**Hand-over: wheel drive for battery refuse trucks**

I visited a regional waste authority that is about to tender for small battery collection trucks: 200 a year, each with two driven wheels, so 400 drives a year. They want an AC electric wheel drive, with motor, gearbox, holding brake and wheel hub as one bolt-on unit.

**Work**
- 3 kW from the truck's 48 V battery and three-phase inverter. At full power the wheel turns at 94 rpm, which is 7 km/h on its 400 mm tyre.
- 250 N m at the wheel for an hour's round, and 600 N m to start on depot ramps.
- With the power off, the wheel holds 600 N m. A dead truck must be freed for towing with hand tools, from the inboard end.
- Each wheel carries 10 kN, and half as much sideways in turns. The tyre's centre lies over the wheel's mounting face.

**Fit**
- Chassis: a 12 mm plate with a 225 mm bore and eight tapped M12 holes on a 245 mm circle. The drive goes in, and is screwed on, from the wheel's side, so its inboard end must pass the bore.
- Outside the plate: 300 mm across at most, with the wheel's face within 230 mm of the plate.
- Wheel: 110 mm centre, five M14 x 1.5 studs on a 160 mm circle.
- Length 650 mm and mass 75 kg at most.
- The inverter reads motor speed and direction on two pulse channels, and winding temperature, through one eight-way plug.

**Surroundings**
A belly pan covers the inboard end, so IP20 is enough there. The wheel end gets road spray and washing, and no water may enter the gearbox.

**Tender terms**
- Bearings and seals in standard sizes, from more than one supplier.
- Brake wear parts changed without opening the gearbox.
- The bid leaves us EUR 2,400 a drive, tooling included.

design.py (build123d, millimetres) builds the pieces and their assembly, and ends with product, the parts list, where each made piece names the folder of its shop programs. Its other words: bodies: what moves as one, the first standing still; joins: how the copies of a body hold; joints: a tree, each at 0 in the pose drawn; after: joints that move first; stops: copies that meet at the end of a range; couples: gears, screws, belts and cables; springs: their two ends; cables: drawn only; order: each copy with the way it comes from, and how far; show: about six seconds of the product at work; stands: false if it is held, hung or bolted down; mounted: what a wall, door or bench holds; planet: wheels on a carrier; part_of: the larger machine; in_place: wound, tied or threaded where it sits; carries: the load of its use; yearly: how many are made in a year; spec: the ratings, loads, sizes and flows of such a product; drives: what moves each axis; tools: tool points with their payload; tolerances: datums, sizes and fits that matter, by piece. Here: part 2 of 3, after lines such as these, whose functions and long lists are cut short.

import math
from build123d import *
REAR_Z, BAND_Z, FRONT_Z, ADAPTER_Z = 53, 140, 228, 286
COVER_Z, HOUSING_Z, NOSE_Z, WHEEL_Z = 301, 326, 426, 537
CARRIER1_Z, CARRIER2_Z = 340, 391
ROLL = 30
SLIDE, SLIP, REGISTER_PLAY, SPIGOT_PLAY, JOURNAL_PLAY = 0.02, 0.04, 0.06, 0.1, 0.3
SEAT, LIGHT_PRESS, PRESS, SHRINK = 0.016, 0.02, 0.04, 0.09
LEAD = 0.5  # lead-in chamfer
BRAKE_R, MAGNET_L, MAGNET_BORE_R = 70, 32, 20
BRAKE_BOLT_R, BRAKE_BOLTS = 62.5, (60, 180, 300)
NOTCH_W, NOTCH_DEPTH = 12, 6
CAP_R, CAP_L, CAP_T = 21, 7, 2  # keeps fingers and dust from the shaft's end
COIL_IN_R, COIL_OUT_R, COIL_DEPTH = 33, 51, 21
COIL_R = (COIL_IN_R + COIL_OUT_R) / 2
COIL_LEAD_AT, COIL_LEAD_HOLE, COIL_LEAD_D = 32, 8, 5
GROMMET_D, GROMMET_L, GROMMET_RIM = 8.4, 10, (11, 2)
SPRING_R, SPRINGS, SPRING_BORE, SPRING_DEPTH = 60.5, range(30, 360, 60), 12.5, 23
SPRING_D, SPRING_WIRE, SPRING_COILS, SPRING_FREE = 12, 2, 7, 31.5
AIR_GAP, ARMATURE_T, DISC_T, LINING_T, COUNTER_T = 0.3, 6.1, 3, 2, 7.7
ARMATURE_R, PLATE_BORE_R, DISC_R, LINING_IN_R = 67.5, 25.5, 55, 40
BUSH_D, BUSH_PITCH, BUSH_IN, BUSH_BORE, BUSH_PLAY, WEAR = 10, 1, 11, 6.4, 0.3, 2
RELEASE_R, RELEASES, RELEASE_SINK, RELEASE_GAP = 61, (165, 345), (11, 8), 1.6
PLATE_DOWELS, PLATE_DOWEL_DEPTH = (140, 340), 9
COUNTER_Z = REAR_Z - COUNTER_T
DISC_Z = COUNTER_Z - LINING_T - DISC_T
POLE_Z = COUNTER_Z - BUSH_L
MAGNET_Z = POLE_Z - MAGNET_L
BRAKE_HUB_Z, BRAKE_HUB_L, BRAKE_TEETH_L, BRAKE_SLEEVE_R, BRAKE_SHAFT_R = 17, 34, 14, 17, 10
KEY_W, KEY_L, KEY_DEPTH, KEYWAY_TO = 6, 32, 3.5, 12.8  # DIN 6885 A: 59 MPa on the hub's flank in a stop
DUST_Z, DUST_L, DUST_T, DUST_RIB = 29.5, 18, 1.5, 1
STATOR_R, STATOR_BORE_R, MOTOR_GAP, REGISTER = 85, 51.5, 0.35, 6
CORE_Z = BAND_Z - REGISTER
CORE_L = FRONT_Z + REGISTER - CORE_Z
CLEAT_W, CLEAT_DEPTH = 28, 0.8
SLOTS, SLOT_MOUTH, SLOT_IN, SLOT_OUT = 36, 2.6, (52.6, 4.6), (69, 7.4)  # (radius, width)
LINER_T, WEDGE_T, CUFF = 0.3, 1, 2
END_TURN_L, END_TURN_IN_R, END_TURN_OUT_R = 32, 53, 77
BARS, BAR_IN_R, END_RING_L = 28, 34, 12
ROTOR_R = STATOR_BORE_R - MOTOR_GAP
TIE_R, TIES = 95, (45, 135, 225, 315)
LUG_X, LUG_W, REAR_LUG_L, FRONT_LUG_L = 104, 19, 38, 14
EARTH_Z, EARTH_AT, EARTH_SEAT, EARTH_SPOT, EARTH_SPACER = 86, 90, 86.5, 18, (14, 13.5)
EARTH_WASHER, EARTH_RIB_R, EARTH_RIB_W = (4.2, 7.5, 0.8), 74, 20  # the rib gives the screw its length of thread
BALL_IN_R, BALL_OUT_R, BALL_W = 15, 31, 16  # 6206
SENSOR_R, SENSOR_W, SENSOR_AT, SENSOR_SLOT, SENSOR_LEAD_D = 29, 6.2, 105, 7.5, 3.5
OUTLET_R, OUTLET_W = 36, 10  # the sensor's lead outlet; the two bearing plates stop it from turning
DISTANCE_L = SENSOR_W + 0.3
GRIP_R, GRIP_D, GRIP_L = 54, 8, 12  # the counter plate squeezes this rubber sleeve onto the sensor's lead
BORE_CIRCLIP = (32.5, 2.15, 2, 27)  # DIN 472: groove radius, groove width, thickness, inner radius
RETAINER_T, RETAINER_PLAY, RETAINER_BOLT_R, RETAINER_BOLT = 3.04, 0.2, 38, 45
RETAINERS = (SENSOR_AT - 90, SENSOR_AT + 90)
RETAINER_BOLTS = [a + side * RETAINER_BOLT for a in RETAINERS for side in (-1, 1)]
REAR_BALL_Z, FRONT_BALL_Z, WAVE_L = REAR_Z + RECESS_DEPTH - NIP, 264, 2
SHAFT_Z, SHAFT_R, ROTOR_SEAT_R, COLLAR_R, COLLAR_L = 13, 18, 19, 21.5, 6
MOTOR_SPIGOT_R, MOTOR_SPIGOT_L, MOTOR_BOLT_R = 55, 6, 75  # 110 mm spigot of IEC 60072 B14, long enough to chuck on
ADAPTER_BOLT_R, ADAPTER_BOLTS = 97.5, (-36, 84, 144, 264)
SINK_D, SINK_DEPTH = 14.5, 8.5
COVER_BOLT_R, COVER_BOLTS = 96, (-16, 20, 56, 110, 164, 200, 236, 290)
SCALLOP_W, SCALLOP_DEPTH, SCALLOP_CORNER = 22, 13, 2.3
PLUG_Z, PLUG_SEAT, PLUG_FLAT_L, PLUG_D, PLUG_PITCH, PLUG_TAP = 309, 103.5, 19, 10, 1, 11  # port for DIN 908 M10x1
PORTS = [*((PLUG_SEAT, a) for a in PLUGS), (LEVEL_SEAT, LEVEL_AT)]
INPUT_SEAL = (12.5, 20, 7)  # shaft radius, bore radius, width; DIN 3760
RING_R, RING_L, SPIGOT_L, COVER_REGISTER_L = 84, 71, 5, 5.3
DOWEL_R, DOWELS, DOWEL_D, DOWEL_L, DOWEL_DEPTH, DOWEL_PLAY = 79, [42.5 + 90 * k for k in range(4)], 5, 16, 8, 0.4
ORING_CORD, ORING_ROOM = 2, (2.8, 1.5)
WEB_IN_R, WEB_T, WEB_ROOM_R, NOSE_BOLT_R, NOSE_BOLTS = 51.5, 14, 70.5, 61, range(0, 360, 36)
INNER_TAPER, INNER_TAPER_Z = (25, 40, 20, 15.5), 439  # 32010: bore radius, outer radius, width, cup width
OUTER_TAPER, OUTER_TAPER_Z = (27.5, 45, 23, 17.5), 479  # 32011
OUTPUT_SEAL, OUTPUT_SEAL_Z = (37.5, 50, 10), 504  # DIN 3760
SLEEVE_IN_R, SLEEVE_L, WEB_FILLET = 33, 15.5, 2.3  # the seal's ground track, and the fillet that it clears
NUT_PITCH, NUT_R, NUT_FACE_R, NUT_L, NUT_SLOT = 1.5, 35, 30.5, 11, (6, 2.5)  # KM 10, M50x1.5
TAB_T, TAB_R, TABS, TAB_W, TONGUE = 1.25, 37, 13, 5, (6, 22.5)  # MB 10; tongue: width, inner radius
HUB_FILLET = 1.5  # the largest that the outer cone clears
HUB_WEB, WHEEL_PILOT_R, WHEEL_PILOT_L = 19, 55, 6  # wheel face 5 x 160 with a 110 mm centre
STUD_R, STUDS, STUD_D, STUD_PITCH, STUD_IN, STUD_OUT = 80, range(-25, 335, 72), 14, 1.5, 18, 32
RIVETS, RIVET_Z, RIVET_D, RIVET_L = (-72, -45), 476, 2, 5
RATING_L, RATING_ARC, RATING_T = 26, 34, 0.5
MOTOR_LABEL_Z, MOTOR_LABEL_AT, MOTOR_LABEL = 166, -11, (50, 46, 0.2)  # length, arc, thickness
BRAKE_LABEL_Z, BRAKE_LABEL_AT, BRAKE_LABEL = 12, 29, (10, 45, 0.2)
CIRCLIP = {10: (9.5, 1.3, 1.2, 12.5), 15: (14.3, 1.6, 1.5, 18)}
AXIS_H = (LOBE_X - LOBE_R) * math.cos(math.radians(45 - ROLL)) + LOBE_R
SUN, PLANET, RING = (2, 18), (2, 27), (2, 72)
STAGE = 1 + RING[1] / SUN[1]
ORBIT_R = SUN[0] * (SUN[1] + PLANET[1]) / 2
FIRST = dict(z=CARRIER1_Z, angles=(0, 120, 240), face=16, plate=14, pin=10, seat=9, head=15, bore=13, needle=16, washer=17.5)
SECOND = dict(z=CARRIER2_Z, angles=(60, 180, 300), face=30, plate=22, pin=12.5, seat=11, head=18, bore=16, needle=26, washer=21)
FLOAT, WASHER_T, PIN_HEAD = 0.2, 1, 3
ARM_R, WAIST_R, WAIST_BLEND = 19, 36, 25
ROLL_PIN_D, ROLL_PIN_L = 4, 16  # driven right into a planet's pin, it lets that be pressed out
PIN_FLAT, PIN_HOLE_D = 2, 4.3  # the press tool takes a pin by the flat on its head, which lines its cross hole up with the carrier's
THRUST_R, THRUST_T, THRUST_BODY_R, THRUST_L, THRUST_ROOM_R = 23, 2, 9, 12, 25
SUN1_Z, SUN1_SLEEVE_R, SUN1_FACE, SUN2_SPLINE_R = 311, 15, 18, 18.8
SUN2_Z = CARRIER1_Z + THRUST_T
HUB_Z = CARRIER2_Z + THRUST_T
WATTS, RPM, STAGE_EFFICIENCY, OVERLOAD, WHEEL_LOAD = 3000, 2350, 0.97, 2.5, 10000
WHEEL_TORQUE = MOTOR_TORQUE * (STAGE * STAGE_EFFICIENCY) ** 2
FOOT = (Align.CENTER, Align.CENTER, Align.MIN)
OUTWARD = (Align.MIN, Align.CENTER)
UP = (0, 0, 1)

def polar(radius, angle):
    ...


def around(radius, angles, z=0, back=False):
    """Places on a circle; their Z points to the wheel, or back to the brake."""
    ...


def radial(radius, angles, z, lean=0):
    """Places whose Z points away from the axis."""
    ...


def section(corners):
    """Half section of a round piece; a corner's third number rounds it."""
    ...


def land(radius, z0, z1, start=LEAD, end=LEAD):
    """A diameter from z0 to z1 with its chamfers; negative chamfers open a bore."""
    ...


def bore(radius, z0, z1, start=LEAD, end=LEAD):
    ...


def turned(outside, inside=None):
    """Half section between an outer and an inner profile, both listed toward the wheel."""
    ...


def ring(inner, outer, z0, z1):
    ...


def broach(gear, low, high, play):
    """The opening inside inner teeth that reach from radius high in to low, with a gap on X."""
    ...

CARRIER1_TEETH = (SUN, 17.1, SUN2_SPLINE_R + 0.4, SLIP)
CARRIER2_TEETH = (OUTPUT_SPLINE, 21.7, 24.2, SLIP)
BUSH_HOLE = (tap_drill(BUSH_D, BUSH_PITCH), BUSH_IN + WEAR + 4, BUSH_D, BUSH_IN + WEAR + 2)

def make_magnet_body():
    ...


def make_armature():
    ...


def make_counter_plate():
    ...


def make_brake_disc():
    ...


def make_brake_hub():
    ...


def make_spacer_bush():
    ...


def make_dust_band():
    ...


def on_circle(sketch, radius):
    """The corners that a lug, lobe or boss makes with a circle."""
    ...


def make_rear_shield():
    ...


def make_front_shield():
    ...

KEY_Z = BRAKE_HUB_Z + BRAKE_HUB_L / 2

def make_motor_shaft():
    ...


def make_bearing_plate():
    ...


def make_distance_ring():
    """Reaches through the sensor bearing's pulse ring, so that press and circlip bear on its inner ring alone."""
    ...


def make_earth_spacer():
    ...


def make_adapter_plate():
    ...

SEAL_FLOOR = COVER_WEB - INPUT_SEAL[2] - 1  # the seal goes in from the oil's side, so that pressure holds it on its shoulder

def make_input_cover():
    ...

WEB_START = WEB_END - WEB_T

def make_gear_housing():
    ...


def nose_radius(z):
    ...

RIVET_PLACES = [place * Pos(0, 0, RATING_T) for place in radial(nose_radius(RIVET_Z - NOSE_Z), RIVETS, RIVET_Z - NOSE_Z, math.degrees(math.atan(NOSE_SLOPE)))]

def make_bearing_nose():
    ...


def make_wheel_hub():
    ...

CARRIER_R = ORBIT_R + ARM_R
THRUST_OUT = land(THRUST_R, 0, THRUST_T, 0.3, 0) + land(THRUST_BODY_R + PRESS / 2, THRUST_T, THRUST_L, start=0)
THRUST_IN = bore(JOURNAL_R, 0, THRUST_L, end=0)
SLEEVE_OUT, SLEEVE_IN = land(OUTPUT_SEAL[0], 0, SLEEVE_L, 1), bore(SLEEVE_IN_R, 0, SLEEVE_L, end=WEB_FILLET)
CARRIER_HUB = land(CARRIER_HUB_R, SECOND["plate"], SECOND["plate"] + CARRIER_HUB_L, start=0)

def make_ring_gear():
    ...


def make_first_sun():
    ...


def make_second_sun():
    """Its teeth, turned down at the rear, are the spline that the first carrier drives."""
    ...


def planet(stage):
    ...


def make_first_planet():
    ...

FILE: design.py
def make_second_planet():
    return planet(SECOND)


def track_length(stage):
    return stage["face"] + 2 * (WASHER_T + FLOAT)


def pin_profile(stage):
    """Head, needle track and seat; the shoulder that stops on the carrier is z = 0."""
    track = track_length(stage)
    return (land(stage["head"], -track - PIN_HEAD, -track, end=0) + land(stage["pin"], -track, 0, 0, 0.3)
            + land(stage["seat"] + PRESS / 2, 0, stage["plate"] - 0.5, start=0))


def planet_pin(stage):
    with BuildPart() as pin:
        revolve(turned(pin_profile(stage)), Axis.Z)
        with Locations(*radial(0, [0], stage["plate"] / 2)):
            Hole(PIN_HOLE_D / 2)
        with BuildSketch():
            with Locations((stage["head"] - PIN_FLAT, 0)):
                Rectangle(2 * PIN_FLAT, 2 * stage["head"], align=OUTWARD)
        extrude(amount=-track_length(stage) - PIN_HEAD, mode=Mode.SUBTRACT)
    return pin.part


def make_first_pin():
    return planet_pin(FIRST)


def make_second_pin():
    return planet_pin(SECOND)


def carrier_outline():
    with BuildSketch() as outline:
        Circle(WAIST_R)
        with PolarLocations(ORBIT_R, 3):
            Circle(ARM_R)
        fillet(on_circle(outline, WAIST_R), WAIST_BLEND)
    return outline.sketch


def carrier_bore(teeth, length):
    return bore(THRUST_ROOM_R, 0, THRUST_T, 0, 0) + bore(teeth[1] + 0.1, THRUST_T, length, 0, 0)


def carrier(stage, teeth, hub=None):
    length = hub[-1][1] if hub else stage["plate"]
    with BuildPart() as spider:
        extrude(carrier_outline(), stage["plate"], UP)
        if hub:
            revolve(turned(hub), Axis.Z)
        revolve(turned(carrier_bore(teeth, length)), Axis.Z, mode=Mode.SUBTRACT)
        extrude(broach(*teeth), length, UP, mode=Mode.SUBTRACT)
        with PolarLocations(ORBIT_R, 3):
            Hole(stage["seat"])
            Cone(stage["seat"] + 0.3, stage["seat"], 0.3, align=FOOT, mode=Mode.SUBTRACT)
        with Locations(*radial(CARRIER_R, FIRST["angles"], stage["plate"] / 2)):
            Hole(ROLL_PIN_D / 2, ARM_R)
    return spider.part


def make_first_carrier():
    return carrier(FIRST, CARRIER1_TEETH)


def make_second_carrier():
    return carrier(SECOND, CARRIER2_TEETH, CARRIER_HUB)


def make_thrust_bush():
    with BuildPart() as bush:
        revolve(turned(THRUST_OUT, THRUST_IN), Axis.Z)
    return bush.part


def make_seal_sleeve():
    with BuildPart() as sleeve:
        revolve(turned(SLEEVE_OUT, SLEEVE_IN), Axis.Z)
    return sleeve.part


# ================================================================ bought pieces
def plain_ring(inner, outer, length):
    with BuildPart() as piece:
        revolve(ring(inner, outer, 0, length), Axis.Z)
    return piece.part


def slot_shape(inner, outer, less):
    """The part of a stator slot between two radii, narrower by less on each side."""
    grow = (SLOT_OUT[1] - SLOT_IN[1]) / (SLOT_OUT[0] - SLOT_IN[0])
    near, far = [(SLOT_IN[1] + (r - SLOT_IN[0]) * grow) / 2 - less for r in (inner, outer)]
    return [(inner, -near), (outer, -far), (outer, far), (inner, near)]


def make_stator_core():
    # 200 cleated sheets of 0.5 mm, as one pack
    with BuildPart() as core:
        with BuildSketch():
            Circle(STATOR_R)
            with Locations(*around(STATOR_R, TIES)):
                Rectangle(10, CLEAT_W, mode=Mode.SUBTRACT)
            Circle(STATOR_R - CLEAT_DEPTH)
            Circle(STATOR_BORE_R, mode=Mode.SUBTRACT)
            with PolarLocations(0, SLOTS):
                Polygon(*slot_shape(SLOT_IN[0], SLOT_OUT[0], 0), align=None, mode=Mode.SUBTRACT)
            with PolarLocations(STATOR_BORE_R, SLOTS):
                Rectangle(4, SLOT_MOUTH, mode=Mode.SUBTRACT)
        extrude(amount=CORE_L)
    return core.part


def make_winding():
    with BuildPart() as winding:
        for z0 in (-END_TURN_L, CORE_L + 2 * CUFF):
            z1 = z0 + END_TURN_L - 2 * CUFF
            revolve(section([(END_TURN_IN_R, z0, 8), (END_TURN_OUT_R, z0, 8), (END_TURN_OUT_R, z1, 8), (END_TURN_IN_R, z1, 8)]), Axis.Z)
        with BuildSketch(Plane.XY.offset(-END_TURN_L / 2)):
            with PolarLocations(0, SLOTS):
                Polygon(*slot_shape(SLOT_IN[0] + WEDGE_T, SLOT_OUT[0] - LINER_T, LINER_T), align=None)
        extrude(amount=CORE_L + END_TURN_L)
    return winding.part


def make_slot_liner():
    with BuildPart() as liner:
        with BuildSketch():
            Polygon(*slot_shape(SLOT_IN[0] + WEDGE_T, SLOT_OUT[0], 0), align=None)
            Polygon(*slot_shape(SLOT_IN[0], SLOT_OUT[0] - LINER_T, LINER_T), align=None, mode=Mode.SUBTRACT)
        extrude(amount=CORE_L + 2 * CUFF)
    return liner.part


def make_slot_wedge():
    with BuildPart() as wedge:
        with BuildSketch():
            Polygon(*slot_shape(SLOT_IN[0], SLOT_IN[0] + WEDGE_T, 0), align=None)
        extrude(amount=CORE_L + 2 * CUFF)
    return wedge.part


def rotor_bar(top, less):
    """One bar of the cage, skewed by one stator slot."""
    side = [(BAR_IN_R + less, 1 - less), (ROTOR_R - 3.5, 2.4 - less), (top, 0.6 - less)]
    with BuildPart() as bar:
        for z, skew in ((0, -180 / SLOTS), (CORE_L, 180 / SLOTS)):
            with BuildSketch(Plane.XY.offset(z).rotated((0, 0, skew))):
                Polygon(*[(x, -y) for x, y in side], *side[::-1], align=None)
        loft(ruled=True)
    return bar.part


def make_rotor_core():
    with BuildPart() as core:
        revolve(ring(ROTOR_SEAT_R, ROTOR_R, 0, CORE_L), Axis.Z)
        with PolarLocations(0, BARS, 180 / BARS):
            add(rotor_bar(ROTOR_R + 0.5, 0), mode=Mode.SUBTRACT)
    return core.part


def make_rotor_cage():
    with BuildPart() as cage:
        for z in (-END_RING_L, CORE_L):
            revolve(ring(BAR_IN_R - 1, ROTOR_R - 0.3, z, z + END_RING_L), Axis.Z)
        with PolarLocations(0, BARS, 180 / BARS):
            add(rotor_bar(ROTOR_R - 0.5, 0.15))
    return cage.part


BALL_PITCH_R, BALL_R, BALLS = (BALL_IN_R + BALL_OUT_R) / 2, 4.75, 9


def ball_outer(sensor=0):
    """Outer ring of a 6206 with its seals, and with the sensor's body and its lead outlet behind it."""
    with BuildPart() as outer:
        revolve(turned(land(BALL_OUT_R, 0, BALL_W), bore(BALL_PITCH_R + 3, 0, BALL_W, 0, 0)), Axis.Z)
        with Locations((0, 0, BALL_W / 2)):
            Torus(BALL_PITCH_R, BALL_R + 0.02, mode=Mode.SUBTRACT)
        for z in (0.5, BALL_W - 1.5):
            revolve(ring(BALL_PITCH_R - 2.95, BALL_OUT_R - 1, z, z + 1), Axis.Z)
        if sensor:
            revolve(ring(BALL_PITCH_R - 0.5, SENSOR_R, -sensor, 0), Axis.Z)
            with BuildSketch():
                with Locations(*around(BALL_PITCH_R + 3, [SENSOR_AT])):
                    Rectangle(OUTLET_R - BALL_PITCH_R - 3, OUTLET_W, align=OUTWARD)
            extrude(amount=-sensor)
    return outer.part


def ball_inner(sensor=0):
    """Inner ring of a 6206 with its balls, and with the magnetised pulse ring behind it."""
    with BuildPart() as inner:
        revolve(turned(land(BALL_PITCH_R - 3, 0, BALL_W, 0, 0), bore(BALL_IN_R, 0, BALL_W)), Axis.Z)
        if sensor:
            revolve(ring(BALL_PITCH_R - 4, BALL_PITCH_R - 1.5, -sensor, 0), Axis.Z)
        with Locations(*around(BALL_PITCH_R, range(20, 360, 360 // BALLS), BALL_W / 2)):
            Sphere(BALL_R)
    return inner.part


TAPER_ANGLE, ROLLER_ANGLE, ROLLERS = 15, 2, 20


def raceway(size, z):
    """Radius of a tapered bearing's outer raceway, z from the cone's back face."""
    return size[1] - 1.6 - (z - size[2] + size[3]) * math.tan(math.radians(TAPER_ANGLE))


def taper_cup(size):
    start, end = size[2] - size[3], size[2]
    with BuildPart() as cup:
        revolve(turned(land(size[1], start, end), [(raceway(size, start), start), (raceway(size, end), end)]), Axis.Z)
    return cup.part


def taper_cone(size, corner):
    rib, length, roller = size[2] - size[3], size[3] - 2, 3
    track = [(raceway(size, rib) - 2 * roller + 0.2, rib - 1.5), (raceway(size, size[2]) - 2 * roller + 1.1, size[2])]
    with BuildPart() as cone:
        revolve(turned([(track[0][0] + 2, 0), (track[0][0] + 2, rib - 1.5), *track], bore(size[0], 0, size[2], corner)), Axis.Z)
        lean = Rot(0, ROLLER_ANGLE - TAPER_ANGLE, 0)
        with Locations(*[place * lean for place in around(raceway(size, rib) - roller - 0.15, range(9, 360, 360 // ROLLERS), rib)]):
            Cone(roller, roller - length * math.tan(math.radians(ROLLER_ANGLE)), length, align=FOOT)
    return cone.part


def needle_bearing(stage):
    """A drawn cup with its needles, which enclose an F8 circle."""
    inner, outer, length = stage["pin"] + SLIP / 2, stage["bore"], stage["needle"]
    with BuildPart() as bearing:
        revolve(turned(land(outer, 0, length), bore(inner + 0.5, 0, length, 0, 0)), Axis.Z)
        revolve(ring(inner, inner + 1.9, 1, length - 1), Axis.Z, mode=Mode.SUBTRACT)
        with Locations(*around(inner + 1, range(7, 360, 15), length / 2)):
            Cylinder(1, length - 3)
    return bearing.part


def lip_seal(shaft, outer, width):
    """Its back is at z = 0, and its lip faces the oil."""
    with BuildPart() as seal:
        revolve(section([(shaft + 1, 0), (outer - 0.4, 0), (outer, 0.4), (outer, width - 0.4), (outer - 0.4, width), (outer - 2, width), (outer - 2, 2),
                         (shaft + 3, 2), (shaft + 3, width - 1), (shaft + 1, width - 1), (shaft, width - 2), (shaft, width - 3), (shaft + 1, 2)]), Axis.Z)
    return seal.part


def make_brake_cap():
    with BuildPart() as cap:
        revolve(turned(land(CAP_R, 0, CAP_L), [(0, 0), (0, CAP_T), (CAP_R - CAP_T, CAP_T), (CAP_R - CAP_T, CAP_L)]), Axis.Z)
    return cap.part


def make_grommet():
    rim_d, rim_t = GROMMET_RIM
    with BuildPart() as grommet:
        revolve(turned(land(rim_d / 2, -rim_t, 0, end=0) + land(GROMMET_D / 2, 0, GROMMET_L, start=0)), Axis.Z)
        Hole(COIL_LEAD_D / 2)
    return grommet.part


def make_o_ring():
    with BuildPart() as seal:
        Torus(RING_R + ORING_CORD / 2, ORING_CORD / 2)
    return seal.part


def circlip(radius):
    floor, _, thick, outer = CIRCLIP[radius]
    with BuildPart() as clip:
        with BuildSketch():
            Circle(outer)
            with Locations((outer - 0.5, -3), (outer - 0.5, 3)):
                Circle(2.2)
                Circle(1, mode=Mode.SUBTRACT)
            Circle(floor, mode=Mode.SUBTRACT)
            Rectangle(2 * outer, 2, align=OUTWARD, mode=Mode.SUBTRACT)
        extrude(amount=thick)
    return clip.part


def make_bore_circlip():
    outer, _, thick, inner = BORE_CIRCLIP
    with BuildPart() as clip:
        with BuildSketch():
            Circle(outer)
            Circle(inner, mode=Mode.SUBTRACT)
            with Locations(*around(inner + 0.5, (-20, 20))):
                Circle(3)
                Circle(1.25, mode=Mode.SUBTRACT)
            Polygon((0, 0), polar(2 * outer, -13), polar(2 * outer, 13), align=None, mode=Mode.SUBTRACT)
        extrude(amount=thick, dir=UP)
    return clip.part


def make_lock_nut():
    with BuildPart() as nut:
        revolve(turned(land(NUT_R, 0, NUT_L - 2.5, end=0) + [(NUT_FACE_R, NUT_L)], bore(INNER_TAPER[0], 0, NUT_L, 0, 0)), Axis.Z)
        with BuildSketch():
            with PolarLocations(NUT_R, 4):
                Rectangle(2 * NUT_SLOT[1], NUT_SLOT[0])
        extrude(amount=NUT_L, mode=Mode.SUBTRACT)
    return nut.part


def make_tab_washer():
    """Its tongue lies in the shaft's slot, and its tab on X is bent back into the nut; the other tabs are flat."""
    bend = NUT_R - NUT_SLOT[1]
    with BuildPart() as washer:
        with BuildSketch():
            Circle(NUT_FACE_R)
            with Locations(*around(0, [k * 360 / TABS for k in range(1, TABS)])):
                Rectangle(TAB_R, TAB_W, align=OUTWARD)
            Circle(INNER_TAPER[0] + 0.1, mode=Mode.SUBTRACT)
            with Locations((TONGUE[1], 0)):
                Rectangle(NUT_FACE_R - 1 - TONGUE[1], TONGUE[0], align=OUTWARD)
                Rectangle(bend + TAB_T - TONGUE[1], TAB_W, align=OUTWARD)
        extrude(amount=TAB_T)
        with BuildSketch():
            with Locations((bend, 0)):
                Rectangle(TAB_T, TAB_W, align=OUTWARD)
        extrude(amount=bend - TAB_R)
    return washer.part


def cap_screw(size, length):
    head, key = {4: (7, 3), 6: (10, 5), 8: (13, 6), 10: (16, 8)}[size]
    with BuildPart() as screw:
        revolve(turned(land(size / 2, -length, 0, 0.6, 0) + land(head / 2, 0, size, 0, size / 10)), Axis.Z)
        with BuildSketch(Plane.XY.offset(size)):
            RegularPolygon(key / 2, 6, major_radius=False)
        extrude(amount=-0.55 * size, mode=Mode.SUBTRACT)
    return screw.part


def make_oil_plug():
    with BuildPart() as plug:
        revolve(turned(land(PLUG_D / 2, -8, 0, end=0) + land(7, 0, 3, start=0)), Axis.Z)
        with BuildSketch(Plane.XY.offset(3)):
            RegularPolygon(5 / 2, 6, major_radius=False)
        extrude(amount=-5, mode=Mode.SUBTRACT)
    return plug.part


def rod(diameter, length, edge=LEAD):
    with BuildPart() as piece:
        revolve(turned(land(diameter / 2, 0, length, edge, edge)), Axis.Z)
    return piece.part


def make_key():
    with BuildPart() as key:
        with BuildSketch():
            SlotOverall(KEY_L, KEY_W)
        extrude(amount=KEY_W)
    return key.part


def make_drive_rivet():
    with BuildPart() as rivet:
        revolve(turned(land(RIVET_D / 2, -RIVET_L, 0, 0.3, 0) + [(1.8, 0), (1.8, 1.3, 1.2)]), Axis.Z)
    return rivet.part


def label(rear, front, length, arc, thick):
    """A plate with round corners, wrapped on a cylinder or cone of these radii, centred on X."""
    with BuildPart() as plate:
        revolve(section([(rear, 0), (rear + thick, 0), (front + thick, length), (front, length)]), Axis.Z)
        with BuildSketch(Plane.YZ):
            with Locations((0, length / 2)):
                RectangleRounded((rear + front) * math.sin(math.radians(arc / 2)), length - 0.2, 2)
        extrude(amount=2 * rear, mode=Mode.INTERSECT)
    return plate.part


def make_rating_plate():
    start = RIVET_Z - NOSE_Z - RATING_L / 2
    with BuildPart() as plate:
        with Locations(*around(0, [sum(RIVETS) / 2], start)):
            add(label(nose_radius(start), nose_radius(start + RATING_L), RATING_L, RATING_ARC, RATING_T))
        with Locations(*RIVET_PLACES):
            Hole(RIVET_D / 2 + 0.1, RIVET_L)
    return plate.part


def make_junction():
    """Heat-shrink boot that gathers the three signal leads into the braid."""
    with BuildPart() as boot:
        revolve(turned([(8.2, 0), (8.5, 18, 10), (12, 28, 15), (13.5, 55, 30), (11, 78, 30), (11, JUNCTION_L)],
                       [(7.2, 0), (7.2, 18), (10.1, 28), (10.1, JUNCTION_L)]), Axis.Z)
    return boot.part


def make_signal_plug():
    with BuildPart() as plug:
        with BuildSketch():
            RectangleRounded(PLUG_H, 37, 4)
        extrude(amount=18)
        with BuildSketch(Plane.XY.offset(18)):
            RectangleRounded(16, 26, 3)
            with Locations((8, 5)):
                Rectangle(3, 2)
        extrude(amount=13)
        with Locations((0, 0, 31)):
            with GridLocations(6, 5, 2, 4):
                Hole(1, 10)
    return plug.part


# ================================================================ places
DRIVE = Pos(0, 0, AXIS_H) * Rot(ROLL, 0, 0) * Location(Plane(origin=(0, 0, 0), x_dir=(0, 0, 1), z_dir=(1, 0, 0)))
TO_WHEEL, TO_BRAKE = [1, 0, 0], [-1, 0, 0]


def at(z, radius=0, angle=0, back=False):
    return DRIVE * around(radius, [angle], z, back)[0]


def beside(z, radius, angle):
    return DRIVE * radial(radius, [angle], z)[0]


def point(x, y, z):
    return [round(c, 3) for c in (DRIVE * Pos(x, y, z)).position]


def way(x, y, z):
    return [round(c, 5) for c in (Vector(point(x, y, z)) - DRIVE.position).normalized()]


def outward(angle):
    return way(*polar(1000, angle), 0)


def planet_z(stage):
    return stage["z"] - WASHER_T - FLOAT - stage["face"]


# Cable runs in the drive's own coordinates, each from the part that it serves.
WINDING_Z, SENSOR_LEAD_Z = CORE_Z - END_TURN_L, REAR_Z + SENSOR_SLOT / 2
PHASE_D, SHRUNK_D, MARKER_L, PLUG_H, THERMAL_L = 13, 14, 9, 20, 5
JUNCTION_FROM, JUNCTION_TO = Vector(22, 87, -6), Vector(18, 105, -112)
JUNCTION_L = (JUNCTION_TO - JUNCTION_FROM).length
SPLICE = JUNCTION_FROM + (JUNCTION_TO - JUNCTION_FROM) * 0.5


def into_junction(x, y):
    return [end + Vector(x, y, 0) for end in (JUNCTION_FROM, SPLICE, JUNCTION_TO)]


PHASE_U = [(62, -15, WINDING_Z), (72, -18, 94), (88, -22.5, 94.5), (113, -16, 90), (121, 9, 64), (114, 32, 38), (94, 57, -13), (60, 78, -68), (32, 85, -114), (5, 68, -153), (-13, 34, -169), (-24, -7, -163)]
PHASE_V = [(52, -33, WINDING_Z), (58, -25, 83), (74, -14, 80), (85, -12, 81), (96, -10, 79), (105, -6, 66), (106, 3, 43), (96, 21, -14), (87, 34, -78), (78, 43, -144), (54, 35, -186), (23, 13, -205), (-1, 3, -194), (-13, -12, -175)]
PHASE_W = [(64, 0, WINDING_Z), (73, -1, 94), (87, 0, 93), (101, 11, 79), (100, 24, 48), (86, 38, 2), (77, 44, -32), (63, 50, -95), (52, 44, -144), (41, 22, -165), (37, -4, -151), (36, -22, -113)]
CRIMPS = ((PHASE_U, 5), (PHASE_V, 7), (PHASE_W, 6))  # where each tail of the winding joins its cable
THERMAL_LEAD = [(64, 14, WINDING_Z - THERMAL_L), (82, 14, 96), (96, 27, 96), (98, 48, 94), (79, 76, 93), (46, 97, 91), (27, 108, 77), (24, 101, 43), *into_junction(0, 3.3)]
BRAKE_LEAD = [(*polar(COIL_R, COIL_LEAD_AT), z) for z in (POLE_Z - COIL_DEPTH, -2, -6)] + [(50, 30, -19), (67, 37, -4), (64, 47, 11), (48, 68, 22), (22, 88, 39), (12, 88, 25), (20, 84, 12), (24, 83, 1), *into_junction(2.8, -2.8)]
LEAD_MARKER, LEAD_MARKER_AT = (COIL_LEAD_D / 2 + 0.2, COIL_LEAD_D / 2 + 1.2, 8), len(BRAKE_LEAD) - 4  # just outside the junction
ENCODER_LEAD = [(*polar(r, SENSOR_AT), SENSOR_LEAD_Z) for r in (OUTLET_R, GRIP_R + GRIP_L, 71)] + [(*polar(83, SENSOR_AT), 45), (-15, 79, 24), (2, 78, 10), *into_junction(-2.8, -3.3)]
HARNESS = [(17, 107, -128), (17, 106, -172), (6, 106, -215)]
PLUG_AT = Vector(-280, -200, PLUG_H / 2)
TO_PLUG = [["frame", list(PLUG_AT), [0, -1, 0]]]


def heading(run, k):
    return way(*(Vector(run[min(k + 1, len(run) - 1)]) - Vector(run[max(k - 1, 0)])))


def cable(diameter, finish, run, then=(), start=0, end=None):
    return {"d": diameter, "finish": finish, "through": [["frame", point(*p), heading(run, k)] for k, p in enumerate(run)][start:end] + list(then)}


def on_cable(run, k):
    return Location(Plane(origin=point(*run[k]), z_dir=heading(run, k)))


if __name__ == "__main__":
    first_planet, second_planet = make_first_planet(), make_second_planet()
    first_pin, second_pin = make_first_pin(), make_second_pin()
    first_needles, second_needles = [needle_bearing(s) for s in (FIRST, SECOND)]
    first_washer, second_washer = [plain_ring(s["pin"] + 0.05, s["washer"], WASHER_T) for s in (FIRST, SECOND)]
    thrust_bush, spacer_bush, bearing_plate = make_thrust_bush(), make_spacer_bush(), make_bearing_plate()
    liner, wedge, o_ring, oil_plug, rivet = make_slot_liner(), make_slot_wedge(), make_o_ring(), make_oil_plug(), make_drive_rivet()
    spring = plain_ring(SPRING_D / 2 - SPRING_WIRE, SPRING_D / 2, SPRING_DEPTH + AIR_GAP)
    lining, plug_washer = plain_ring(LINING_IN_R, DISC_R, LINING_T), plain_ring(PLUG_D / 2 + 0.1, 7, 1)
    roll_pin, marker = plain_ring(1.2, ROLL_PIN_D / 2, ROLL_PIN_L), plain_ring(SHRUNK_D / 2 + 0.2, SHRUNK_D / 2 + 1.3, MARKER_L)
    dowel, stud = rod(DOWEL_D, DOWEL_L), rod(STUD_D, STUD_IN + STUD_OUT, 1.5)
    m4x12, m6x35, m6x60, m8x20, m8x140, m10x30 = [cap_screw(*s) for s in ((4, 12), (6, 35), (6, 60), (8, 20), (8, 140), (10, 30))]
    assembly = Compound(children=[
        at(HOUSING_Z) * make_gear_housing(),  # Gear housing-1
        at(NOSE_Z) * make_bearing_nose(),  # Bearing nose-1
        *[at(HOUSING_Z + WEB_START, NOSE_BOLT_R, a, True) * m10x30 for a in NOSE_BOLTS],  # Nose screw
        *[at(z) * o_ring for z in (NOSE_Z + ORING_ROOM[1] / 2, HOUSING_Z + ORING_ROOM[1] / 2)],  # Housing seal
        at(OUTER_TAPER_Z + OUTER_TAPER[2], back=True) * taper_cup(OUTER_TAPER),  # Outer bearing cup-1
        at(OUTER_TAPER_Z + OUTER_TAPER[2], back=True) * taper_cone(OUTER_TAPER, HUB_FILLET),  # Outer bearing cone-1
        at(INNER_TAPER_Z) * taper_cup(INNER_TAPER),  # Inner bearing cup-1
        at(INNER_TAPER_Z) * taper_cone(INNER_TAPER, 1),  # Inner bearing cone-1
        at(OUTPUT_SEAL_Z + OUTPUT_SEAL[2], back=True) * lip_seal(*OUTPUT_SEAL),  # Output seal-1
        at(HUB_Z) * make_wheel_hub(),  # Wheel hub-1
        at(WHEEL_Z - HUB_WEB - SLEEVE_L) * make_seal_sleeve(),  # Seal sleeve-1
        *[at(WHEEL_Z - STUD_IN, STUD_R, a) * stud for a in STUDS],  # Wheel stud
        at(INNER_TAPER_Z - TAB_T) * make_tab_washer(),  # Tab washer-1
        at(INNER_TAPER_Z - TAB_T - NUT_L) * make_lock_nut(),  # Lock nut-1
        at(HOUSING_Z - SPIGOT_L) * make_ring_gear(),  # Ring gear-1
        *[at(HOUSING_Z - SPIGOT_L - DOWEL_L + DOWEL_DEPTH, DOWEL_R, a) * dowel for a in DOWELS],  # Dowel
        at(CARRIER2_Z, 0, SECOND["angles"][0]) * make_second_carrier(),  # Second carrier-1
        *[at(CARRIER2_Z, ORBIT_R, a) * second_pin for a in SECOND["angles"]],  # Second pin
        *[at(planet_z(SECOND), ORBIT_R, a) * second_planet for a in SECOND["angles"]],  # Second planet
        *[at(planet_z(SECOND) + (SECOND["face"] - SECOND["needle"]) / 2, ORBIT_R, a) * second_needles for a in SECOND["angles"]],  # Second needle bearing
        *[at(CARRIER2_Z - d, ORBIT_R, a) * second_washer for d in (WASHER_T, track_length(SECOND)) for a in SECOND["angles"]],  # Second washer
        at(SUN2_Z) * make_second_sun(),  # Second sun-1
        at(CARRIER1_Z) * make_first_carrier(),  # First carrier-1
        *[at(CARRIER1_Z, ORBIT_R, a) * first_pin for a in FIRST["angles"]],  # First pin
        *[at(planet_z(FIRST), ORBIT_R, a) * first_planet for a in FIRST["angles"]],  # First planet
        *[at(planet_z(FIRST), ORBIT_R, a) * first_needles for a in FIRST["angles"]],  # First needle bearing
        *[at(CARRIER1_Z - d, ORBIT_R, a) * first_washer for d in (WASHER_T, track_length(FIRST)) for a in FIRST["angles"]],  # First washer
        *[beside(s["z"] + s["plate"] / 2, CARRIER_R - 0.5 - ROLL_PIN_L, a) * roll_pin for s in (FIRST, SECOND) for a in s["angles"]],  # Roll pin
        *[at(s["z"]) * thrust_bush for s in (FIRST, SECOND)],  # Thrust bush
        at(SUN1_Z) * make_first_sun(),  # First sun-1
        at(COVER_Z) * make_input_cover(),  # Input cover-1
        at(COVER_Z + SEAL_FLOOR) * lip_seal(*INPUT_SEAL),  # Input seal-1

        *[at(COVER_Z + SCALLOP_DEPTH, COVER_BOLT_R, a, True) * m10x30 for a in COVER_BOLTS],  # Cover screw
        *[beside(PLUG_Z, seat, a) * plug_washer for seat, a in PORTS],  # Plug washer
        *[beside(PLUG_Z, seat + 1, a) * oil_plug for seat, a in PORTS],  # Oil plug
        at(ADAPTER_Z) * make_adapter_plate(),  # Adapter plate-1
        *[at(ADAPTER_Z, ADAPTER_BOLT_R, a, True) * m10x30 for a in ADAPTER_BOLTS],  # Adapter screw
        *[at(COVER_Z - SINK_DEPTH, MOTOR_BOLT_R, a) * m8x20 for a in TIES],  # Motor screw
        at(FRONT_Z) * make_front_shield(),  # Front shield-1
        at(FRONT_BALL_Z + BALL_W) * plain_ring(BALL_OUT_R - 5, BALL_OUT_R - 0.5, WAVE_L),  # Wave washer-1
        at(FRONT_BALL_Z) * ball_outer(),  # Front bearing outer-1
        at(FRONT_BALL_Z) * ball_inner(),  # Front bearing inner-1
        at(CORE_Z) * make_stator_core(),  # Stator core-1
        at(CORE_Z) * make_winding(),  # Winding-1
        *[at(CORE_Z - CUFF, 0, k * 360 / SLOTS) * liner for k in range(SLOTS)],  # Slot liner
        *[at(CORE_Z - CUFF, 0, k * 360 / SLOTS) * wedge for k in range(SLOTS)],  # Slot wedge
        DRIVE * Pos(*THERMAL_LEAD[0]) * rod(8, THERMAL_L),  # Temperature sensor-1
        at(CORE_Z) * make_rotor_core(),  # Rotor core-1
        at(CORE_Z) * make_rotor_cage(),  # Rotor cage-1
        at(SHAFT_Z) * make_motor_shaft(),  # Motor shaft-1
        at(REAR_Z) * make_rear_shield(),  # Rear shield-1
        *[at(BAND_Z - REAR_LUG_L, TIE_R, a, True) * m8x140 for a in TIES],  # Tie bolt
        at(REAR_BALL_Z) * ball_outer(SENSOR_W),  # Encoder bearing outer-1
        at(REAR_BALL_Z) * ball_inner(SENSOR_W),  # Encoder bearing inner-1
        at(REAR_BALL_Z + BALL_W) * make_bore_circlip(),  # Shield circlip-1
        at(REAR_BALL_Z - DISTANCE_L) * make_distance_ring(),  # Distance ring-1
        beside(SENSOR_LEAD_Z, GRIP_R, SENSOR_AT) * plain_ring(SENSOR_LEAD_D / 2, GRIP_D / 2, GRIP_L),  # Lead grip-1
        at(REAR_BALL_Z - DISTANCE_L, back=True) * circlip(BALL_IN_R),  # Bearing circlip-1
        *[at(REAR_BALL_Z - RETAINER_T, 0, a) * bearing_plate for a in RETAINERS],  # Bearing plate
        *[at(REAR_BALL_Z - RETAINER_T, RETAINER_BOLT_R, a, True) * m4x12 for a in RETAINER_BOLTS],  # Plate screw
        beside(EARTH_Z, EARTH_SEAT, EARTH_AT) * plain_ring(*EARTH_WASHER),  # Earth washer-1
        beside(EARTH_Z, EARTH_SEAT + EARTH_WASHER[2], EARTH_AT) * make_earth_spacer(),  # Earth spacer-1
        beside(EARTH_Z, EARTH_SEAT + EARTH_WASHER[2] + EARTH_SPACER[1], EARTH_AT) * cap_screw(8, 25),  # Earth screw-1
        beside(KEY_Z, BRAKE_SHAFT_R - KEY_DEPTH, 0) * make_key(),  # Key-1
        at(BRAKE_HUB_Z) * make_brake_hub(),  # Brake hub-1
        at(BRAKE_HUB_Z, 0, 180, True) * circlip(BRAKE_SHAFT_R),  # Brake circlip-1
        *[at(REAR_Z + PLATE_DOWEL_DEPTH - DOWEL_L, BRAKE_BOLT_R, a) * dowel for a in PLATE_DOWELS],  # Plate dowel
        at(COUNTER_Z) * make_counter_plate(),  # Counter plate-1
        at(DISC_Z) * make_brake_disc(),  # Brake disc-1
        *[at(z) * lining for z in (DISC_Z - LINING_T, DISC_Z + DISC_T)],  # Lining
        at(POLE_Z + AIR_GAP) * make_armature(),  # Armature-1
        *[at(POLE_Z, BRAKE_BOLT_R, a) * spacer_bush for a in BRAKE_BOLTS],  # Spacer bush
        *[at(POLE_Z - SPRING_DEPTH, SPRING_R, a) * spring for a in SPRINGS],  # Brake spring
        at(MAGNET_Z) * make_magnet_body(),  # Magnet body-1
        at(POLE_Z - COIL_DEPTH) * plain_ring(COIL_IN_R + 0.2, COIL_OUT_R - 0.2, COIL_DEPTH - 0.5),  # Brake coil-1
        *[at(MAGNET_Z + NOTCH_DEPTH, BRAKE_BOLT_R, a, True) * m6x60 for a in BRAKE_BOLTS],  # Brake screw
        *[at(MAGNET_Z + RELEASE_SINK[1] - RELEASE_GAP, RELEASE_R, a, True) * m6x35 for a in RELEASES],  # Release screw
        at(MAGNET_Z) * make_brake_cap(),  # Brake cap-1
        at(MAGNET_Z, COIL_R, COIL_LEAD_AT) * make_grommet(),  # Grommet-1
        at(DUST_Z) * make_dust_band(),  # Dust band-1
        at(MOTOR_LABEL_Z, 0, MOTOR_LABEL_AT) * label(STATOR_R, STATOR_R, *MOTOR_LABEL),  # Motor label-1
        at(BRAKE_LABEL_Z, 0, BRAKE_LABEL_AT) * label(BRAKE_R, BRAKE_R, *BRAKE_LABEL),  # Brake label-1
        at(NOSE_Z) * make_rating_plate(),  # Rating plate-1
        *[at(NOSE_Z) * place * rivet for place in RIVET_PLACES],  # Drive rivet
        *[on_cable(run, 3) * Pos(0, 0, -MARKER_L / 2) * marker for run in (PHASE_V, PHASE_W)],  # Marker sleeve
        on_cable(BRAKE_LEAD, LEAD_MARKER_AT) * Pos(0, 0, -LEAD_MARKER[2] / 2) * plain_ring(*LEAD_MARKER),  # Lead marker-1
        on_cable([JUNCTION_FROM, JUNCTION_TO], 0) * make_junction(),  # Junction-1
        Pos(PLUG_AT) * Rot(0, 0, 90) * Rot(0, -90, 0) * make_signal_plug(),  # Signal plug-1
    ])


# ================================================================ product
def copies(name, count, first=1):
    return [f"{name}-{k}" for k in range(first, first + count)]


def made(name, material, finish, **more):
    return {name: {"folder": name.lower().replace(" ", "_"), "material": material, "finish": finish, **more}}


def bought(name, material="bearing steel 100Cr6", finish="steel", **more):
    return {"bought": name, "material": material, "finish": finish, **more}


def put(names, side=None, travel=0):
    step = {"put": [names] if isinstance(names, str) else names}
    return {**step, "from": side, "travel": travel} if side else step


def hinge(name, on, moves, z, radius=0, angle=0):
    return {"name": name, "type": "hinge", "on": on, "moves": moves, "at": point(*polar(radius, angle), z), "axis": TO_WHEEL}


def planet_steps(name, stage, first_roll_pin):
    """Each planet is stacked on its pin, which is then pressed into the carrier and pinned."""
    steps = []
    for k, angle in enumerate(stage["angles"], 1):
        wheel, stack = f"{name} wheel {k}", f"{name} stack {k}"
        steps += [{"group": stack, "steps": [
            put(f"{name} pin-{k}"), put(f"{name} washer-{k + 3}", TO_WHEEL, 60),
            {"group": wheel, "steps": [put(f"{name} planet-{k}"), put(f"{name} needle bearing-{k}", TO_WHEEL, 35)]},
            put(f"@{wheel}", TO_WHEEL, 60), put(f"{name} washer-{k}", TO_WHEEL, 30)]},
            put(f"@{stack}", TO_BRAKE, 30), put(f"Roll pin-{first_roll_pin + k - 1}", outward(angle), 30)]
    return steps


GREY, BLACK = "#a9a59c paint", "#23252b paint"
GEAR_STEEL, SHAFT_STEEL, MILD_STEEL = "case-hardening steel 16MnCr5", "alloy steel 42CrMo4", "mild steel S235"
MOTOR = "frameless induction motor 170/103 x 100, wound stator and die-cast cage rotor, 4 poles, 3 kW, 33 V 80 Hz, class H"
ENCODER = "sensor ball bearing unit 30 x 62 x 22.2, BMB-6206/064S2, clearance C3, encoder with 2 x 64 pulses, 5-24 V"
STAGES = (("First", FIRST, "first carrier"), ("Second", SECOND, "hub"))
# Thread locker: high strength on the studs, medium on the screws.
# Tightened to 2.5 N m (M4), 9 (M6), 22 (M8; the tie bolts 8, crosswise) and 40 (M10; the nose screws, class 10.9, 55).
LOCKED = (("Wheel stud", 5, "Wheel hub-1"), ("Nose screw", len(NOSE_BOLTS), "Bearing nose-1"), ("Cover screw", 8, "Gear housing-1"), ("Adapter screw", 4, "Input cover-1"),
          ("Motor screw", 4, "Front shield-1"), ("Tie bolt", 4, "Front shield-1"), ("Plate screw", 4, "Rear shield-1"), ("Brake screw", 3, "Rear shield-1"))

product = {
    "name": "Inline electric wheel drive, 3 kW, 48 V",
    "yearly": 400,
    "pieces": {
        **made("Gear housing", "ductile iron", GREY),
        **made("Bearing nose", "ductile iron", GREY),
        **made("Input cover", "cast iron", GREY),
        **made("Wheel hub", SHAFT_STEEL, GREY),
        **made("Seal sleeve", GEAR_STEEL, "steel"),
        **made("Ring gear", SHAFT_STEEL, "steel"),
        **made("First sun", GEAR_STEEL, "steel"),
        **made("Second sun", GEAR_STEEL, "steel"),
        **made("First planet", GEAR_STEEL, "steel"),
        **made("Second planet", GEAR_STEEL, "steel"),
        **made("First pin", GEAR_STEEL, "steel"),
        **made("Second pin", GEAR_STEEL, "steel"),
        **made("First carrier", "structural steel S355", "steel"),
        **made("Second carrier", "structural steel S355", "steel"),
        **made("Thrust bush", "phosphor bronze", "bronze"),
        **made("Adapter plate", "aluminium 6061-T6", "aluminium"),
        **made("Front shield", "aluminium A356", BLACK),
        **made("Rear shield", "aluminium A356", BLACK),
        **made("Motor shaft", SHAFT_STEEL, "steel"),
        **made("Distance ring", "free-cutting steel 11SMnPb30", "blackened steel"),
        **made("Bearing plate", "steel DC01", "zinc steel"),
        **made("Earth spacer", "free-cutting steel 11SMnPb30", "zinc steel"),
        **made("Magnet body", MILD_STEEL, "#1f1f21 paint",
               threads=[{"male": False, "d": BUSH_D, "pitch": BUSH_PITCH, "from": [*polar(BRAKE_BOLT_R, a), MAGNET_L - WEAR - 1],
                         "to": [*polar(BRAKE_BOLT_R, a), MAGNET_L - BUSH_HOLE[3]]} for a in BRAKE_BOLTS]),
        **made("Armature", MILD_STEEL, "blackened steel"),
        **made("Counter plate", "steel C45", "blackened steel"),
        **made("Brake disc", "steel C45", "steel"),
        **made("Brake hub", "steel C45", "blackened steel"),
        **made("Spacer bush", "free-cutting steel 11SMnPb30", "blackened steel",
               threads=[{"male": True, "d": BUSH_D, "pitch": BUSH_PITCH, "from": [0, 0, -BUSH_IN], "to": [0, 0, -1]}]),
        **made("Brake spring", "spring steel", "steel"),
        **made("Dust band", "rubber EPDM", "black rubber"),
        # the motor's parts share one name because they are sold as a set; only the rotor turns
        "Stator core": bought(MOTOR, "silicon steel", BLACK, grams=8200),
        "Winding": bought(MOTOR, "copper", "copper", grams=3500),
        "Slot liner": bought(MOTOR, "aramid paper", "white plastic", grams=1),
        "Slot wedge": bought(MOTOR, "glass laminate", "#c9b27a plastic", grams=1),
        "Temperature sensor": bought("potted temperature sensor KTY84-130", "silicone", "#d2552f plastic", grams=1),
        "Rotor core": bought(MOTOR, "silicon steel", grams=4400),
        "Rotor cage": bought(MOTOR, "aluminium", "aluminium", grams=680),
        "Encoder bearing outer": bought(ENCODER, grams=140),
        "Encoder bearing inner": bought(ENCODER, grams=110),
        "Front bearing outer": bought("ball bearing 6206-2RS C3, 30 x 62 x 16", grams=105),
        "Front bearing inner": bought("ball bearing 6206-2RS C3, 30 x 62 x 16", grams=95),
        "Outer bearing cup": bought("tapered roller bearing 32011 X, 55 x 90 x 23", grams=180),
        "Outer bearing cone": bought("tapered roller bearing 32011 X, 55 x 90 x 23", grams=370),
        "Inner bearing cup": bought("tapered roller bearing 32010 X, 50 x 80 x 20", grams=120),
        "Inner bearing cone": bought("tapered roller bearing 32010 X, 50 x 80 x 20", grams=250),
        "First needle bearing": bought("drawn cup needle bearing HK2016, 20 x 26 x 16", grams=16),
        "Second needle bearing": bought("drawn cup needle bearing HK2526, 25 x 32 x 26", grams=44),
        "First washer": bought("thrust washer AS2035, 20 x 35 x 1"),
        "Second washer": bought("thrust washer AS2542, 25 x 42 x 1"),
        "Wave washer": bought("bearing preload wave washer 52 x 61, free height 4, 250 N at 2", "spring steel", grams=4),
        "Output seal": bought("radial shaft seal DIN 3760 AS 75 x 100 x 10", "rubber NBR", "black rubber"),
        # the gearbox is sealed, without a breather: from 20 to 90 C its pressure rises by 0.3 bar
        "Input seal": bought("pressure-rated radial shaft seal BABSL 25 x 40 x 7, 3 bar at 2350 rpm", "rubber FKM", "#5a3528 rubber"),
        "Housing seal": {"bought": "ORING 168x2", "material": "rubber NBR"},
        "Lock nut": bought("bearing lock nut KM 10, DIN 981 M50x1.5", "steel C45",
                           threads=[{"male": False, "d": 2 * INNER_TAPER[0], "pitch": NUT_PITCH, "from": [0, 0, 0], "to": [0, 0, NUT_L]}]),
        "Tab washer": bought("tab washer MB 10, DIN 5406", "steel DC01"),
        "Shield circlip": bought("circlip DIN 472 62 x 2", "spring steel", "blackened steel", flexible=True),
        "Bearing circlip": bought("circlip DIN 471 30 x 1.5", "spring steel", "blackened steel", flexible=True),
        "Brake circlip": bought("circlip DIN 471 20 x 1.2", "spring steel", "blackened steel", flexible=True),
        "Roll pin": bought("spring pin ISO 8752 4 x 16", "spring steel", "blackened steel"),
        "Dowel": {"bought": "ISO2338 5x16"},
        "Plate dowel": {"bought": "ISO2338 5x16"},
        "Key": bought("parallel key DIN 6885 A 6 x 6 x 32", "steel C45"),
        "Wheel stud": bought("wheel stud M14x1.5 x 50, class 10.9", SHAFT_STEEL, "blackened steel",
                             threads=[{"male": True, "d": STUD_D, "pitch": STUD_PITCH, "from": [0, 0, STUD_IN + STUD_OUT], "to": [0, 0, 0]}]),
        # 80W-90 is poured in until it shows at the level port, which leaves the input seal above the bath; the oil isn't drawn
        "Oil plug": bought("magnetic screw plug DIN 908 M10x1", "steel C45", GREY,
                           threads=[{"male": True, "d": PLUG_D, "pitch": PLUG_PITCH, "from": [0, 0, 0], "to": [0, 0, -8]}]),
        "Plug washer": bought("sealing washer DIN 7603 A 10 x 14 x 1", "copper", GREY),
        "Nose screw": {"bought": "ISO4762 M10x30"},
        "Cover screw": {"bought": "ISO4762 M10x30", "finish": "#77777a paint"},
        "Adapter screw": {"bought": "ISO4762 M10x30", "finish": "black zinc flake"},
        "Motor screw": {"bought": "ISO4762 M8x20"},
        "Tie bolt": {"bought": "ISO4762 M8x140", "finish": "zinc flake steel"},
        "Plate screw": {"bought": "ISO4762 M4x12"},
        "Brake screw": {"bought": "ISO4762 M6x60", "finish": "zinc steel"},
        "Release screw": {"bought": "ISO4762 M6x35", "finish": "zinc steel"},  # with a DIN 267-28 patch, which keeps it where it is left
        "Earth screw": {"bought": "ISO4762 M8x25", "finish": "zinc steel"},
        "Earth washer": bought("serrated lock washer DIN 6798 A 8.4", "spring steel", "zinc steel"),
        "Lining": bought("moulded friction lining ring 110 x 80 x 2, friction 0.35, at least 0.28 hot or cold", "phenolic laminate", "#6b5a44 plastic", grams=20),
        "Brake coil": bought("potted brake solenoid coil 48 V 40 W", "copper", "copper", grams=520),
        "Brake cap": bought("rubber-covered end cap EC 42 x 7", "rubber EPDM", "black rubber", grams=14),
        "Grommet": bought("cable grommet, lead 5, hole 8", "rubber EPDM", "black rubber"),
        "Lead grip": bought("cable sleeve 3.5 x 8 x 12", "silicone", "black rubber"),
        "Motor label": bought("self-adhesive foil label 66 x 50", "PET", "white plastic"),
        "Brake label": bought("self-adhesive foil label 54 x 10", "PET", "white plastic"),
        "Rating plate": bought("blank rating plate 50 x 26 x 0.5", "aluminium", "#6f6a70 paint"),
        "Drive rivet": bought("grooved drive rivet ISO 8746 2 x 5", "steel C45", "zinc steel"),
        "Marker sleeve": bought("cable marker tag, sleeve 14 x 9", "PVC", "#ece6d2 plastic"),
        "Lead marker": bought("cable marker tag, sleeve 5 x 8", "PVC", "#ece6d2 plastic"),
        "Junction": bought("adhesive-lined heat-shrink sleeve 32 x 108", "polyolefin", "black rubber", grams=45),
        "Signal plug": bought("keyed plug DT06-08S, 8 ways, 13 A", "PA6", "grey plastic", grams=20),
    },
    # disc, first sun and first carrier float along their splines, and the planets' washers creep round on their pins
    "bodies": {
        "frame": ["Gear housing-1"],
        "hub": ["Wheel hub-1", "Seal sleeve-1", *copies("Wheel stud", 5), "Outer bearing cone-1", "Inner bearing cone-1", "Tab washer-1", "Lock nut-1",
                "Second carrier-1", *copies("Second pin", 3), *copies("Second washer", 6), *copies("Roll pin", 3, 4), "Thrust bush-2"],
        "first carrier": ["First carrier-1", "Second sun-1", *copies("First pin", 3), *copies("First washer", 6), *copies("Roll pin", 3), "Thrust bush-1"],
        "rotor": ["Motor shaft-1", "Rotor core-1", "Rotor cage-1", "Front bearing inner-1", "Encoder bearing inner-1", "Distance ring-1", "Bearing circlip-1",
                  "First sun-1", "Key-1", "Brake hub-1", "Brake circlip-1", "Brake disc-1", *copies("Lining", 2)],
        **{f"{name.lower()} planet {k}": [f"{name} planet-{k}", f"{name} needle bearing-{k}"] for name, _, _ in STAGES for k in (1, 2, 3)},
        "armature": ["Armature-1", *copies("Release screw", 2)],
    },
    # rotor, brake hub, seal sleeve, ring gear, and both shields on stator and sensor bearing are shrunk with heat and take no force;
    # the dust band is stretched on, and the screws' glue is thread locker
    "joins": [
        *[[copy, "Bearing nose-1", "press"] for copy in ("Outer bearing cup-1", "Inner bearing cup-1", "Output seal-1", *copies("Drive rivet", 2))],
        *[[copy, "Wheel hub-1", "press"] for copy in ("Seal sleeve-1", "Outer bearing cone-1", "Inner bearing cone-1", "Thrust bush-2")],
        *[[copy, "Motor shaft-1", "press"] for copy in ("Rotor core-1", "Front bearing inner-1", "Encoder bearing inner-1", "Brake hub-1")],
        *[[copy, "Rear shield-1", "press"] for copy in ("Stator core-1", "Encoder bearing outer-1", *copies("Plate dowel", 2))],
        ["Stator core-1", "Front shield-1", "press"],
        *[[copy, "Ring gear-1", "press"] for copy in ("Gear housing-1", *copies("Dowel", 4))],
        *[[f"{name} pin-{k}", f"{name} carrier-1", "press"] for name, _, _ in STAGES for k in (1, 2, 3)],
        *[[f"{name} needle bearing-{k}", f"{name} planet-{k}", "press"] for name, _, _ in STAGES for k in (1, 2, 3)],
        *[[f"Roll pin-{k}", "First carrier-1" if k < 4 else "Second carrier-1", "press"] for k in range(1, 7)],
        *[[copy, tapped, "glue"] for name, count, tapped in LOCKED for copy in copies(name, count)],
        ["Brake cap-1", "Magnet body-1", "press"], ["Grommet-1", "Magnet body-1", "press"],
        ["Lead grip-1", "Rear shield-1", "press"],  # pushed into the slot and squeezed by the counter plate
        ["Thrust bush-1", "Second sun-1", "press"], ["Input seal-1", "Input cover-1", "press"],
        ["Lining-1", "Brake disc-1", "glue"], ["Lining-2", "Brake disc-1", "glue"], ["Brake coil-1", "Magnet body-1", "glue"],
        ["Temperature sensor-1", "Winding-1", "glue"],  # laced to the end turns and varnished
        ["Motor label-1", "Stator core-1", "glue"], ["Brake label-1", "Magnet body-1", "glue"], ["Dust band-1", "Magnet body-1", "press"],
    ],
    "joints": [
        {**hinge("wheel", "frame", "hub", OUTER_TAPER_Z), "after": {"brake": AIR_GAP}},
        hinge("first carrier", "frame", "first carrier", CARRIER1_Z),
        hinge("rotor", "frame", "rotor", FRONT_BALL_Z),
        *[hinge(f"{name.lower()} planet {k}", body, f"{name.lower()} planet {k}", planet_z(stage) + stage["face"] / 2, ORBIT_R, angle)
          for name, stage, body in STAGES for k, angle in enumerate(stage["angles"], 1)],
        {"name": "brake", "type": "slide", "on": "frame", "moves": "armature", "at": point(0, 0, POLE_Z), "axis": TO_BRAKE, "range": [0, AIR_GAP]},
    ],
    "stops": [{"joint": "brake", "at": 0, "between": ["Armature-1", "Lining-1"]},
              {"joint": "brake", "at": AIR_GAP, "between": ["Armature-1", "Magnet body-1"]}],
    "couples": [
        {"follows": "first carrier", "drive": "wheel", "ratio": STAGE, "between": ["Second sun-1", "Second planet-1"], "planet": True},
        {"follows": "rotor", "drive": "first carrier", "ratio": STAGE, "between": ["First sun-1", "First planet-1"], "planet": True},
        *[{"follows": f"{name.lower()} planet {k}", "drive": joint, "ratio": -RING[1] / PLANET[1], "between": [f"{name} planet-{k}", "Ring gear-1"], "planet": True}
          for name, joint in (("First", "first carrier"), ("Second", "wheel")) for k in (1, 2, 3)],
    ],
    "springs": [{"copy": f"Brake spring-{k}", "from": ["frame", point(*polar(SPRING_R, a), POLE_Z - SPRING_DEPTH)],
                 "to": ["armature", point(*polar(SPRING_R, a), POLE_Z + AIR_GAP)]} for k, a in enumerate(SPRINGS, 1)],
    "drives": [
        {"joint": "wheel", "by": ["Stator core-1", "Rotor core-1"], "rated": round(WHEEL_TORQUE), "peak": round(OVERLOAD * WHEEL_TORQUE),
         "speed": RPM * 6 / STAGE ** 2, "brake": True},
    ],
    "tools": [{"on": "Wheel hub-1", "at": point(0, 0, WHEEL_Z), "payload_kg": WHEEL_LOAD / 10}],
    # Battery, fuse, contactor, stop button and inverter are the vehicle's; its stop button opens the contactor and the brake's circuit.
    # 33 V three-phase from the 48 V inverter, 80 A a phase at 3 kW, 200 A peak: three black 35 mm2 cables, to the winding.
    # 48 V, 0.85 A to lift, then 30 V to hold, from the inverter's brake output: plug pins 1 and 2, grey lead 2 x 0.75 mm2, to the brake coil.
    # 12 V, 20 mA from the inverter's encoder supply, with its inputs A and B: pins 3 to 6, black lead 4 x 0.25 mm2, to the sensor bearing.
    # 5 V, 2 mA from the inverter's temperature input: pins 7 and 8, orange sleeved pair, to the KTY84 in the winding.
    # The vehicle's bonding strap goes under the head of the earth screw.
    "cables": [
        *[cable(PHASE_D, "black rubber", run, start=k) for run, k in CRIMPS],
        *[cable(SHRUNK_D, "black rubber", run, end=k + 1) for run, k in CRIMPS],  # the winding's sleeved tails
        cable(7, "#d2552f plastic", THERMAL_LEAD + HARNESS, TO_PLUG),
        cable(COIL_LEAD_D, "#9a9a96 plastic", BRAKE_LEAD + HARNESS, TO_PLUG),
        cable(SENSOR_LEAD_D, "black rubber", ENCODER_LEAD + HARNESS, TO_PLUG),
        cable(20, "#8b8474 plastic", [SPLICE, JUNCTION_TO, *HARNESS], TO_PLUG),  # braid over the three leads
    ],
    "order": [
        put("Bearing nose-1"),
        # each cup is pressed in before its cone, and a tube backs the outer cone while the shaft goes through
        put(["Outer bearing cup-1", "Outer bearing cone-1"], TO_WHEEL, 45),
        put("Output seal-1", TO_WHEEL, 20),
        {"group": "output", "steps": [put("Wheel hub-1"), put("Seal sleeve-1", TO_BRAKE, 130)]},
        put("@output", TO_WHEEL, 135),
        put(["Inner bearing cup-1", "Inner bearing cone-1"], TO_BRAKE, 75),
        put("Tab washer-1", TO_BRAKE, 55),
        put("Lock nut-1", TO_BRAKE, 50),
        {"group": "casing", "steps": [
            put("Gear housing-1"),
            {"group": "ring", "steps": [put("Ring gear-1"), put(copies("Dowel", 4), TO_BRAKE, 15)]},
            put("@ring", TO_BRAKE, 75),  # into the bare, warm housing, clocked to the cover's screws by a jig on its dowels
            put("Housing seal-1", TO_WHEEL, 25)]},
        put("@casing", TO_BRAKE, 60),
        put(copies("Nose screw", len(NOSE_BOLTS)), TO_BRAKE, 140),
        {"group": "second stage", "steps": [put("Second carrier-1"), put("Thrust bush-2", TO_BRAKE, 20), *planet_steps("Second", SECOND, 4)]},
        put("@second stage", TO_BRAKE, 120),
        {"group": "first stage", "steps": [put("Second sun-1"), put("First carrier-1", TO_BRAKE, 20), put("Thrust bush-1", TO_BRAKE, 20),
                                           *planet_steps("First", FIRST, 1)]},
        put("@first stage", TO_BRAKE, 95),
        put("First sun-1", TO_BRAKE, 35),
        put("Housing seal-2", TO_BRAKE, 25),
        {"group": "cover", "steps": [put("Input cover-1"), put("Input seal-1", TO_WHEEL, 30)]},
        put("@cover", TO_BRAKE, 25),
        put(copies("Cover screw", 8), TO_BRAKE, 50),
        {"group": "motor", "steps": [
            put("Motor shaft-1"),
            put(["Rotor core-1", "Rotor cage-1"], TO_BRAKE, 240),
            put(["Front bearing outer-1", "Front bearing inner-1"], TO_WHEEL, 95),
            put(["Stator core-1", "Winding-1", *copies("Slot liner", SLOTS), *copies("Slot wedge", SLOTS)], TO_BRAKE, 260),
            put("Temperature sensor-1", TO_BRAKE, 20),
            {"group": "rear end", "steps": [put("Rear shield-1"), put(copies("Plate dowel", 2), TO_BRAKE, 15), put("Shield circlip-1", TO_WHEEL, 70),
                                            put(["Encoder bearing outer-1", "Encoder bearing inner-1"], TO_BRAKE, 30),
                                            put(copies("Bearing plate", 2), TO_BRAKE, 15), put(copies("Plate screw", 4), TO_BRAKE, 25)]},
            put("@rear end", TO_BRAKE, 135),  # pressed on by a stepped tube that bears on the shield and on the bearing's inner ring
            put("Distance ring-1", TO_BRAKE, 55),
            put("Bearing circlip-1", TO_BRAKE, 50),
            put("Key-1", outward(0), 10),
            put("Brake hub-1", TO_BRAKE, 45),  # the shaft's drive end stands on the anvil, so that no bearing takes the force
            put("Brake circlip-1", TO_BRAKE, 10),
            put("Lead grip-1", TO_BRAKE, 15),
            {"group": "front end", "steps": [put("Front shield-1"), put("Wave washer-1", TO_BRAKE, 60)]},
            put("@front end", TO_WHEEL, 130),
            put(copies("Tie bolt", 4), TO_BRAKE, 220),
            put("Adapter plate-1", TO_WHEEL, 70),
            put(copies("Motor screw", 4), TO_WHEEL, 35)]},
        put("@motor", TO_BRAKE, 60),
        *[{"put": [f"Adapter screw-{k}"], "path": [[-32, 0, 0], [30 * c for c in outward(a)]]} for k, a in enumerate(ADAPTER_BOLTS, 1)],
        put("Counter plate-1", TO_BRAKE, 45),
        {"group": "friction disc", "steps": [put("Brake disc-1"), put("Lining-1", TO_BRAKE, 10), put("Lining-2", TO_WHEEL, 10)]},
        put("@friction disc", TO_BRAKE, 35),
        {"group": "magnet", "steps": [put("Magnet body-1"), put("Brake coil-1", TO_WHEEL, 25), put(["Grommet-1", "Brake cap-1"], TO_BRAKE, 15),
                                      put(copies("Brake spring", 6), TO_WHEEL, 30), put("Armature-1", TO_WHEEL, 20),
                                      put(copies("Release screw", 2), TO_BRAKE, 45), put(copies("Spacer bush", 3), TO_WHEEL, 25)]},
        put("@magnet", TO_BRAKE, 40),  # one unit, its springs held back by the release screws, which are eased once it is fast
        put(copies("Brake screw", 3), TO_BRAKE, 70),
        put("Dust band-1", TO_BRAKE, 55),
        put(copies("Wheel stud", 5), TO_WHEEL, 25),
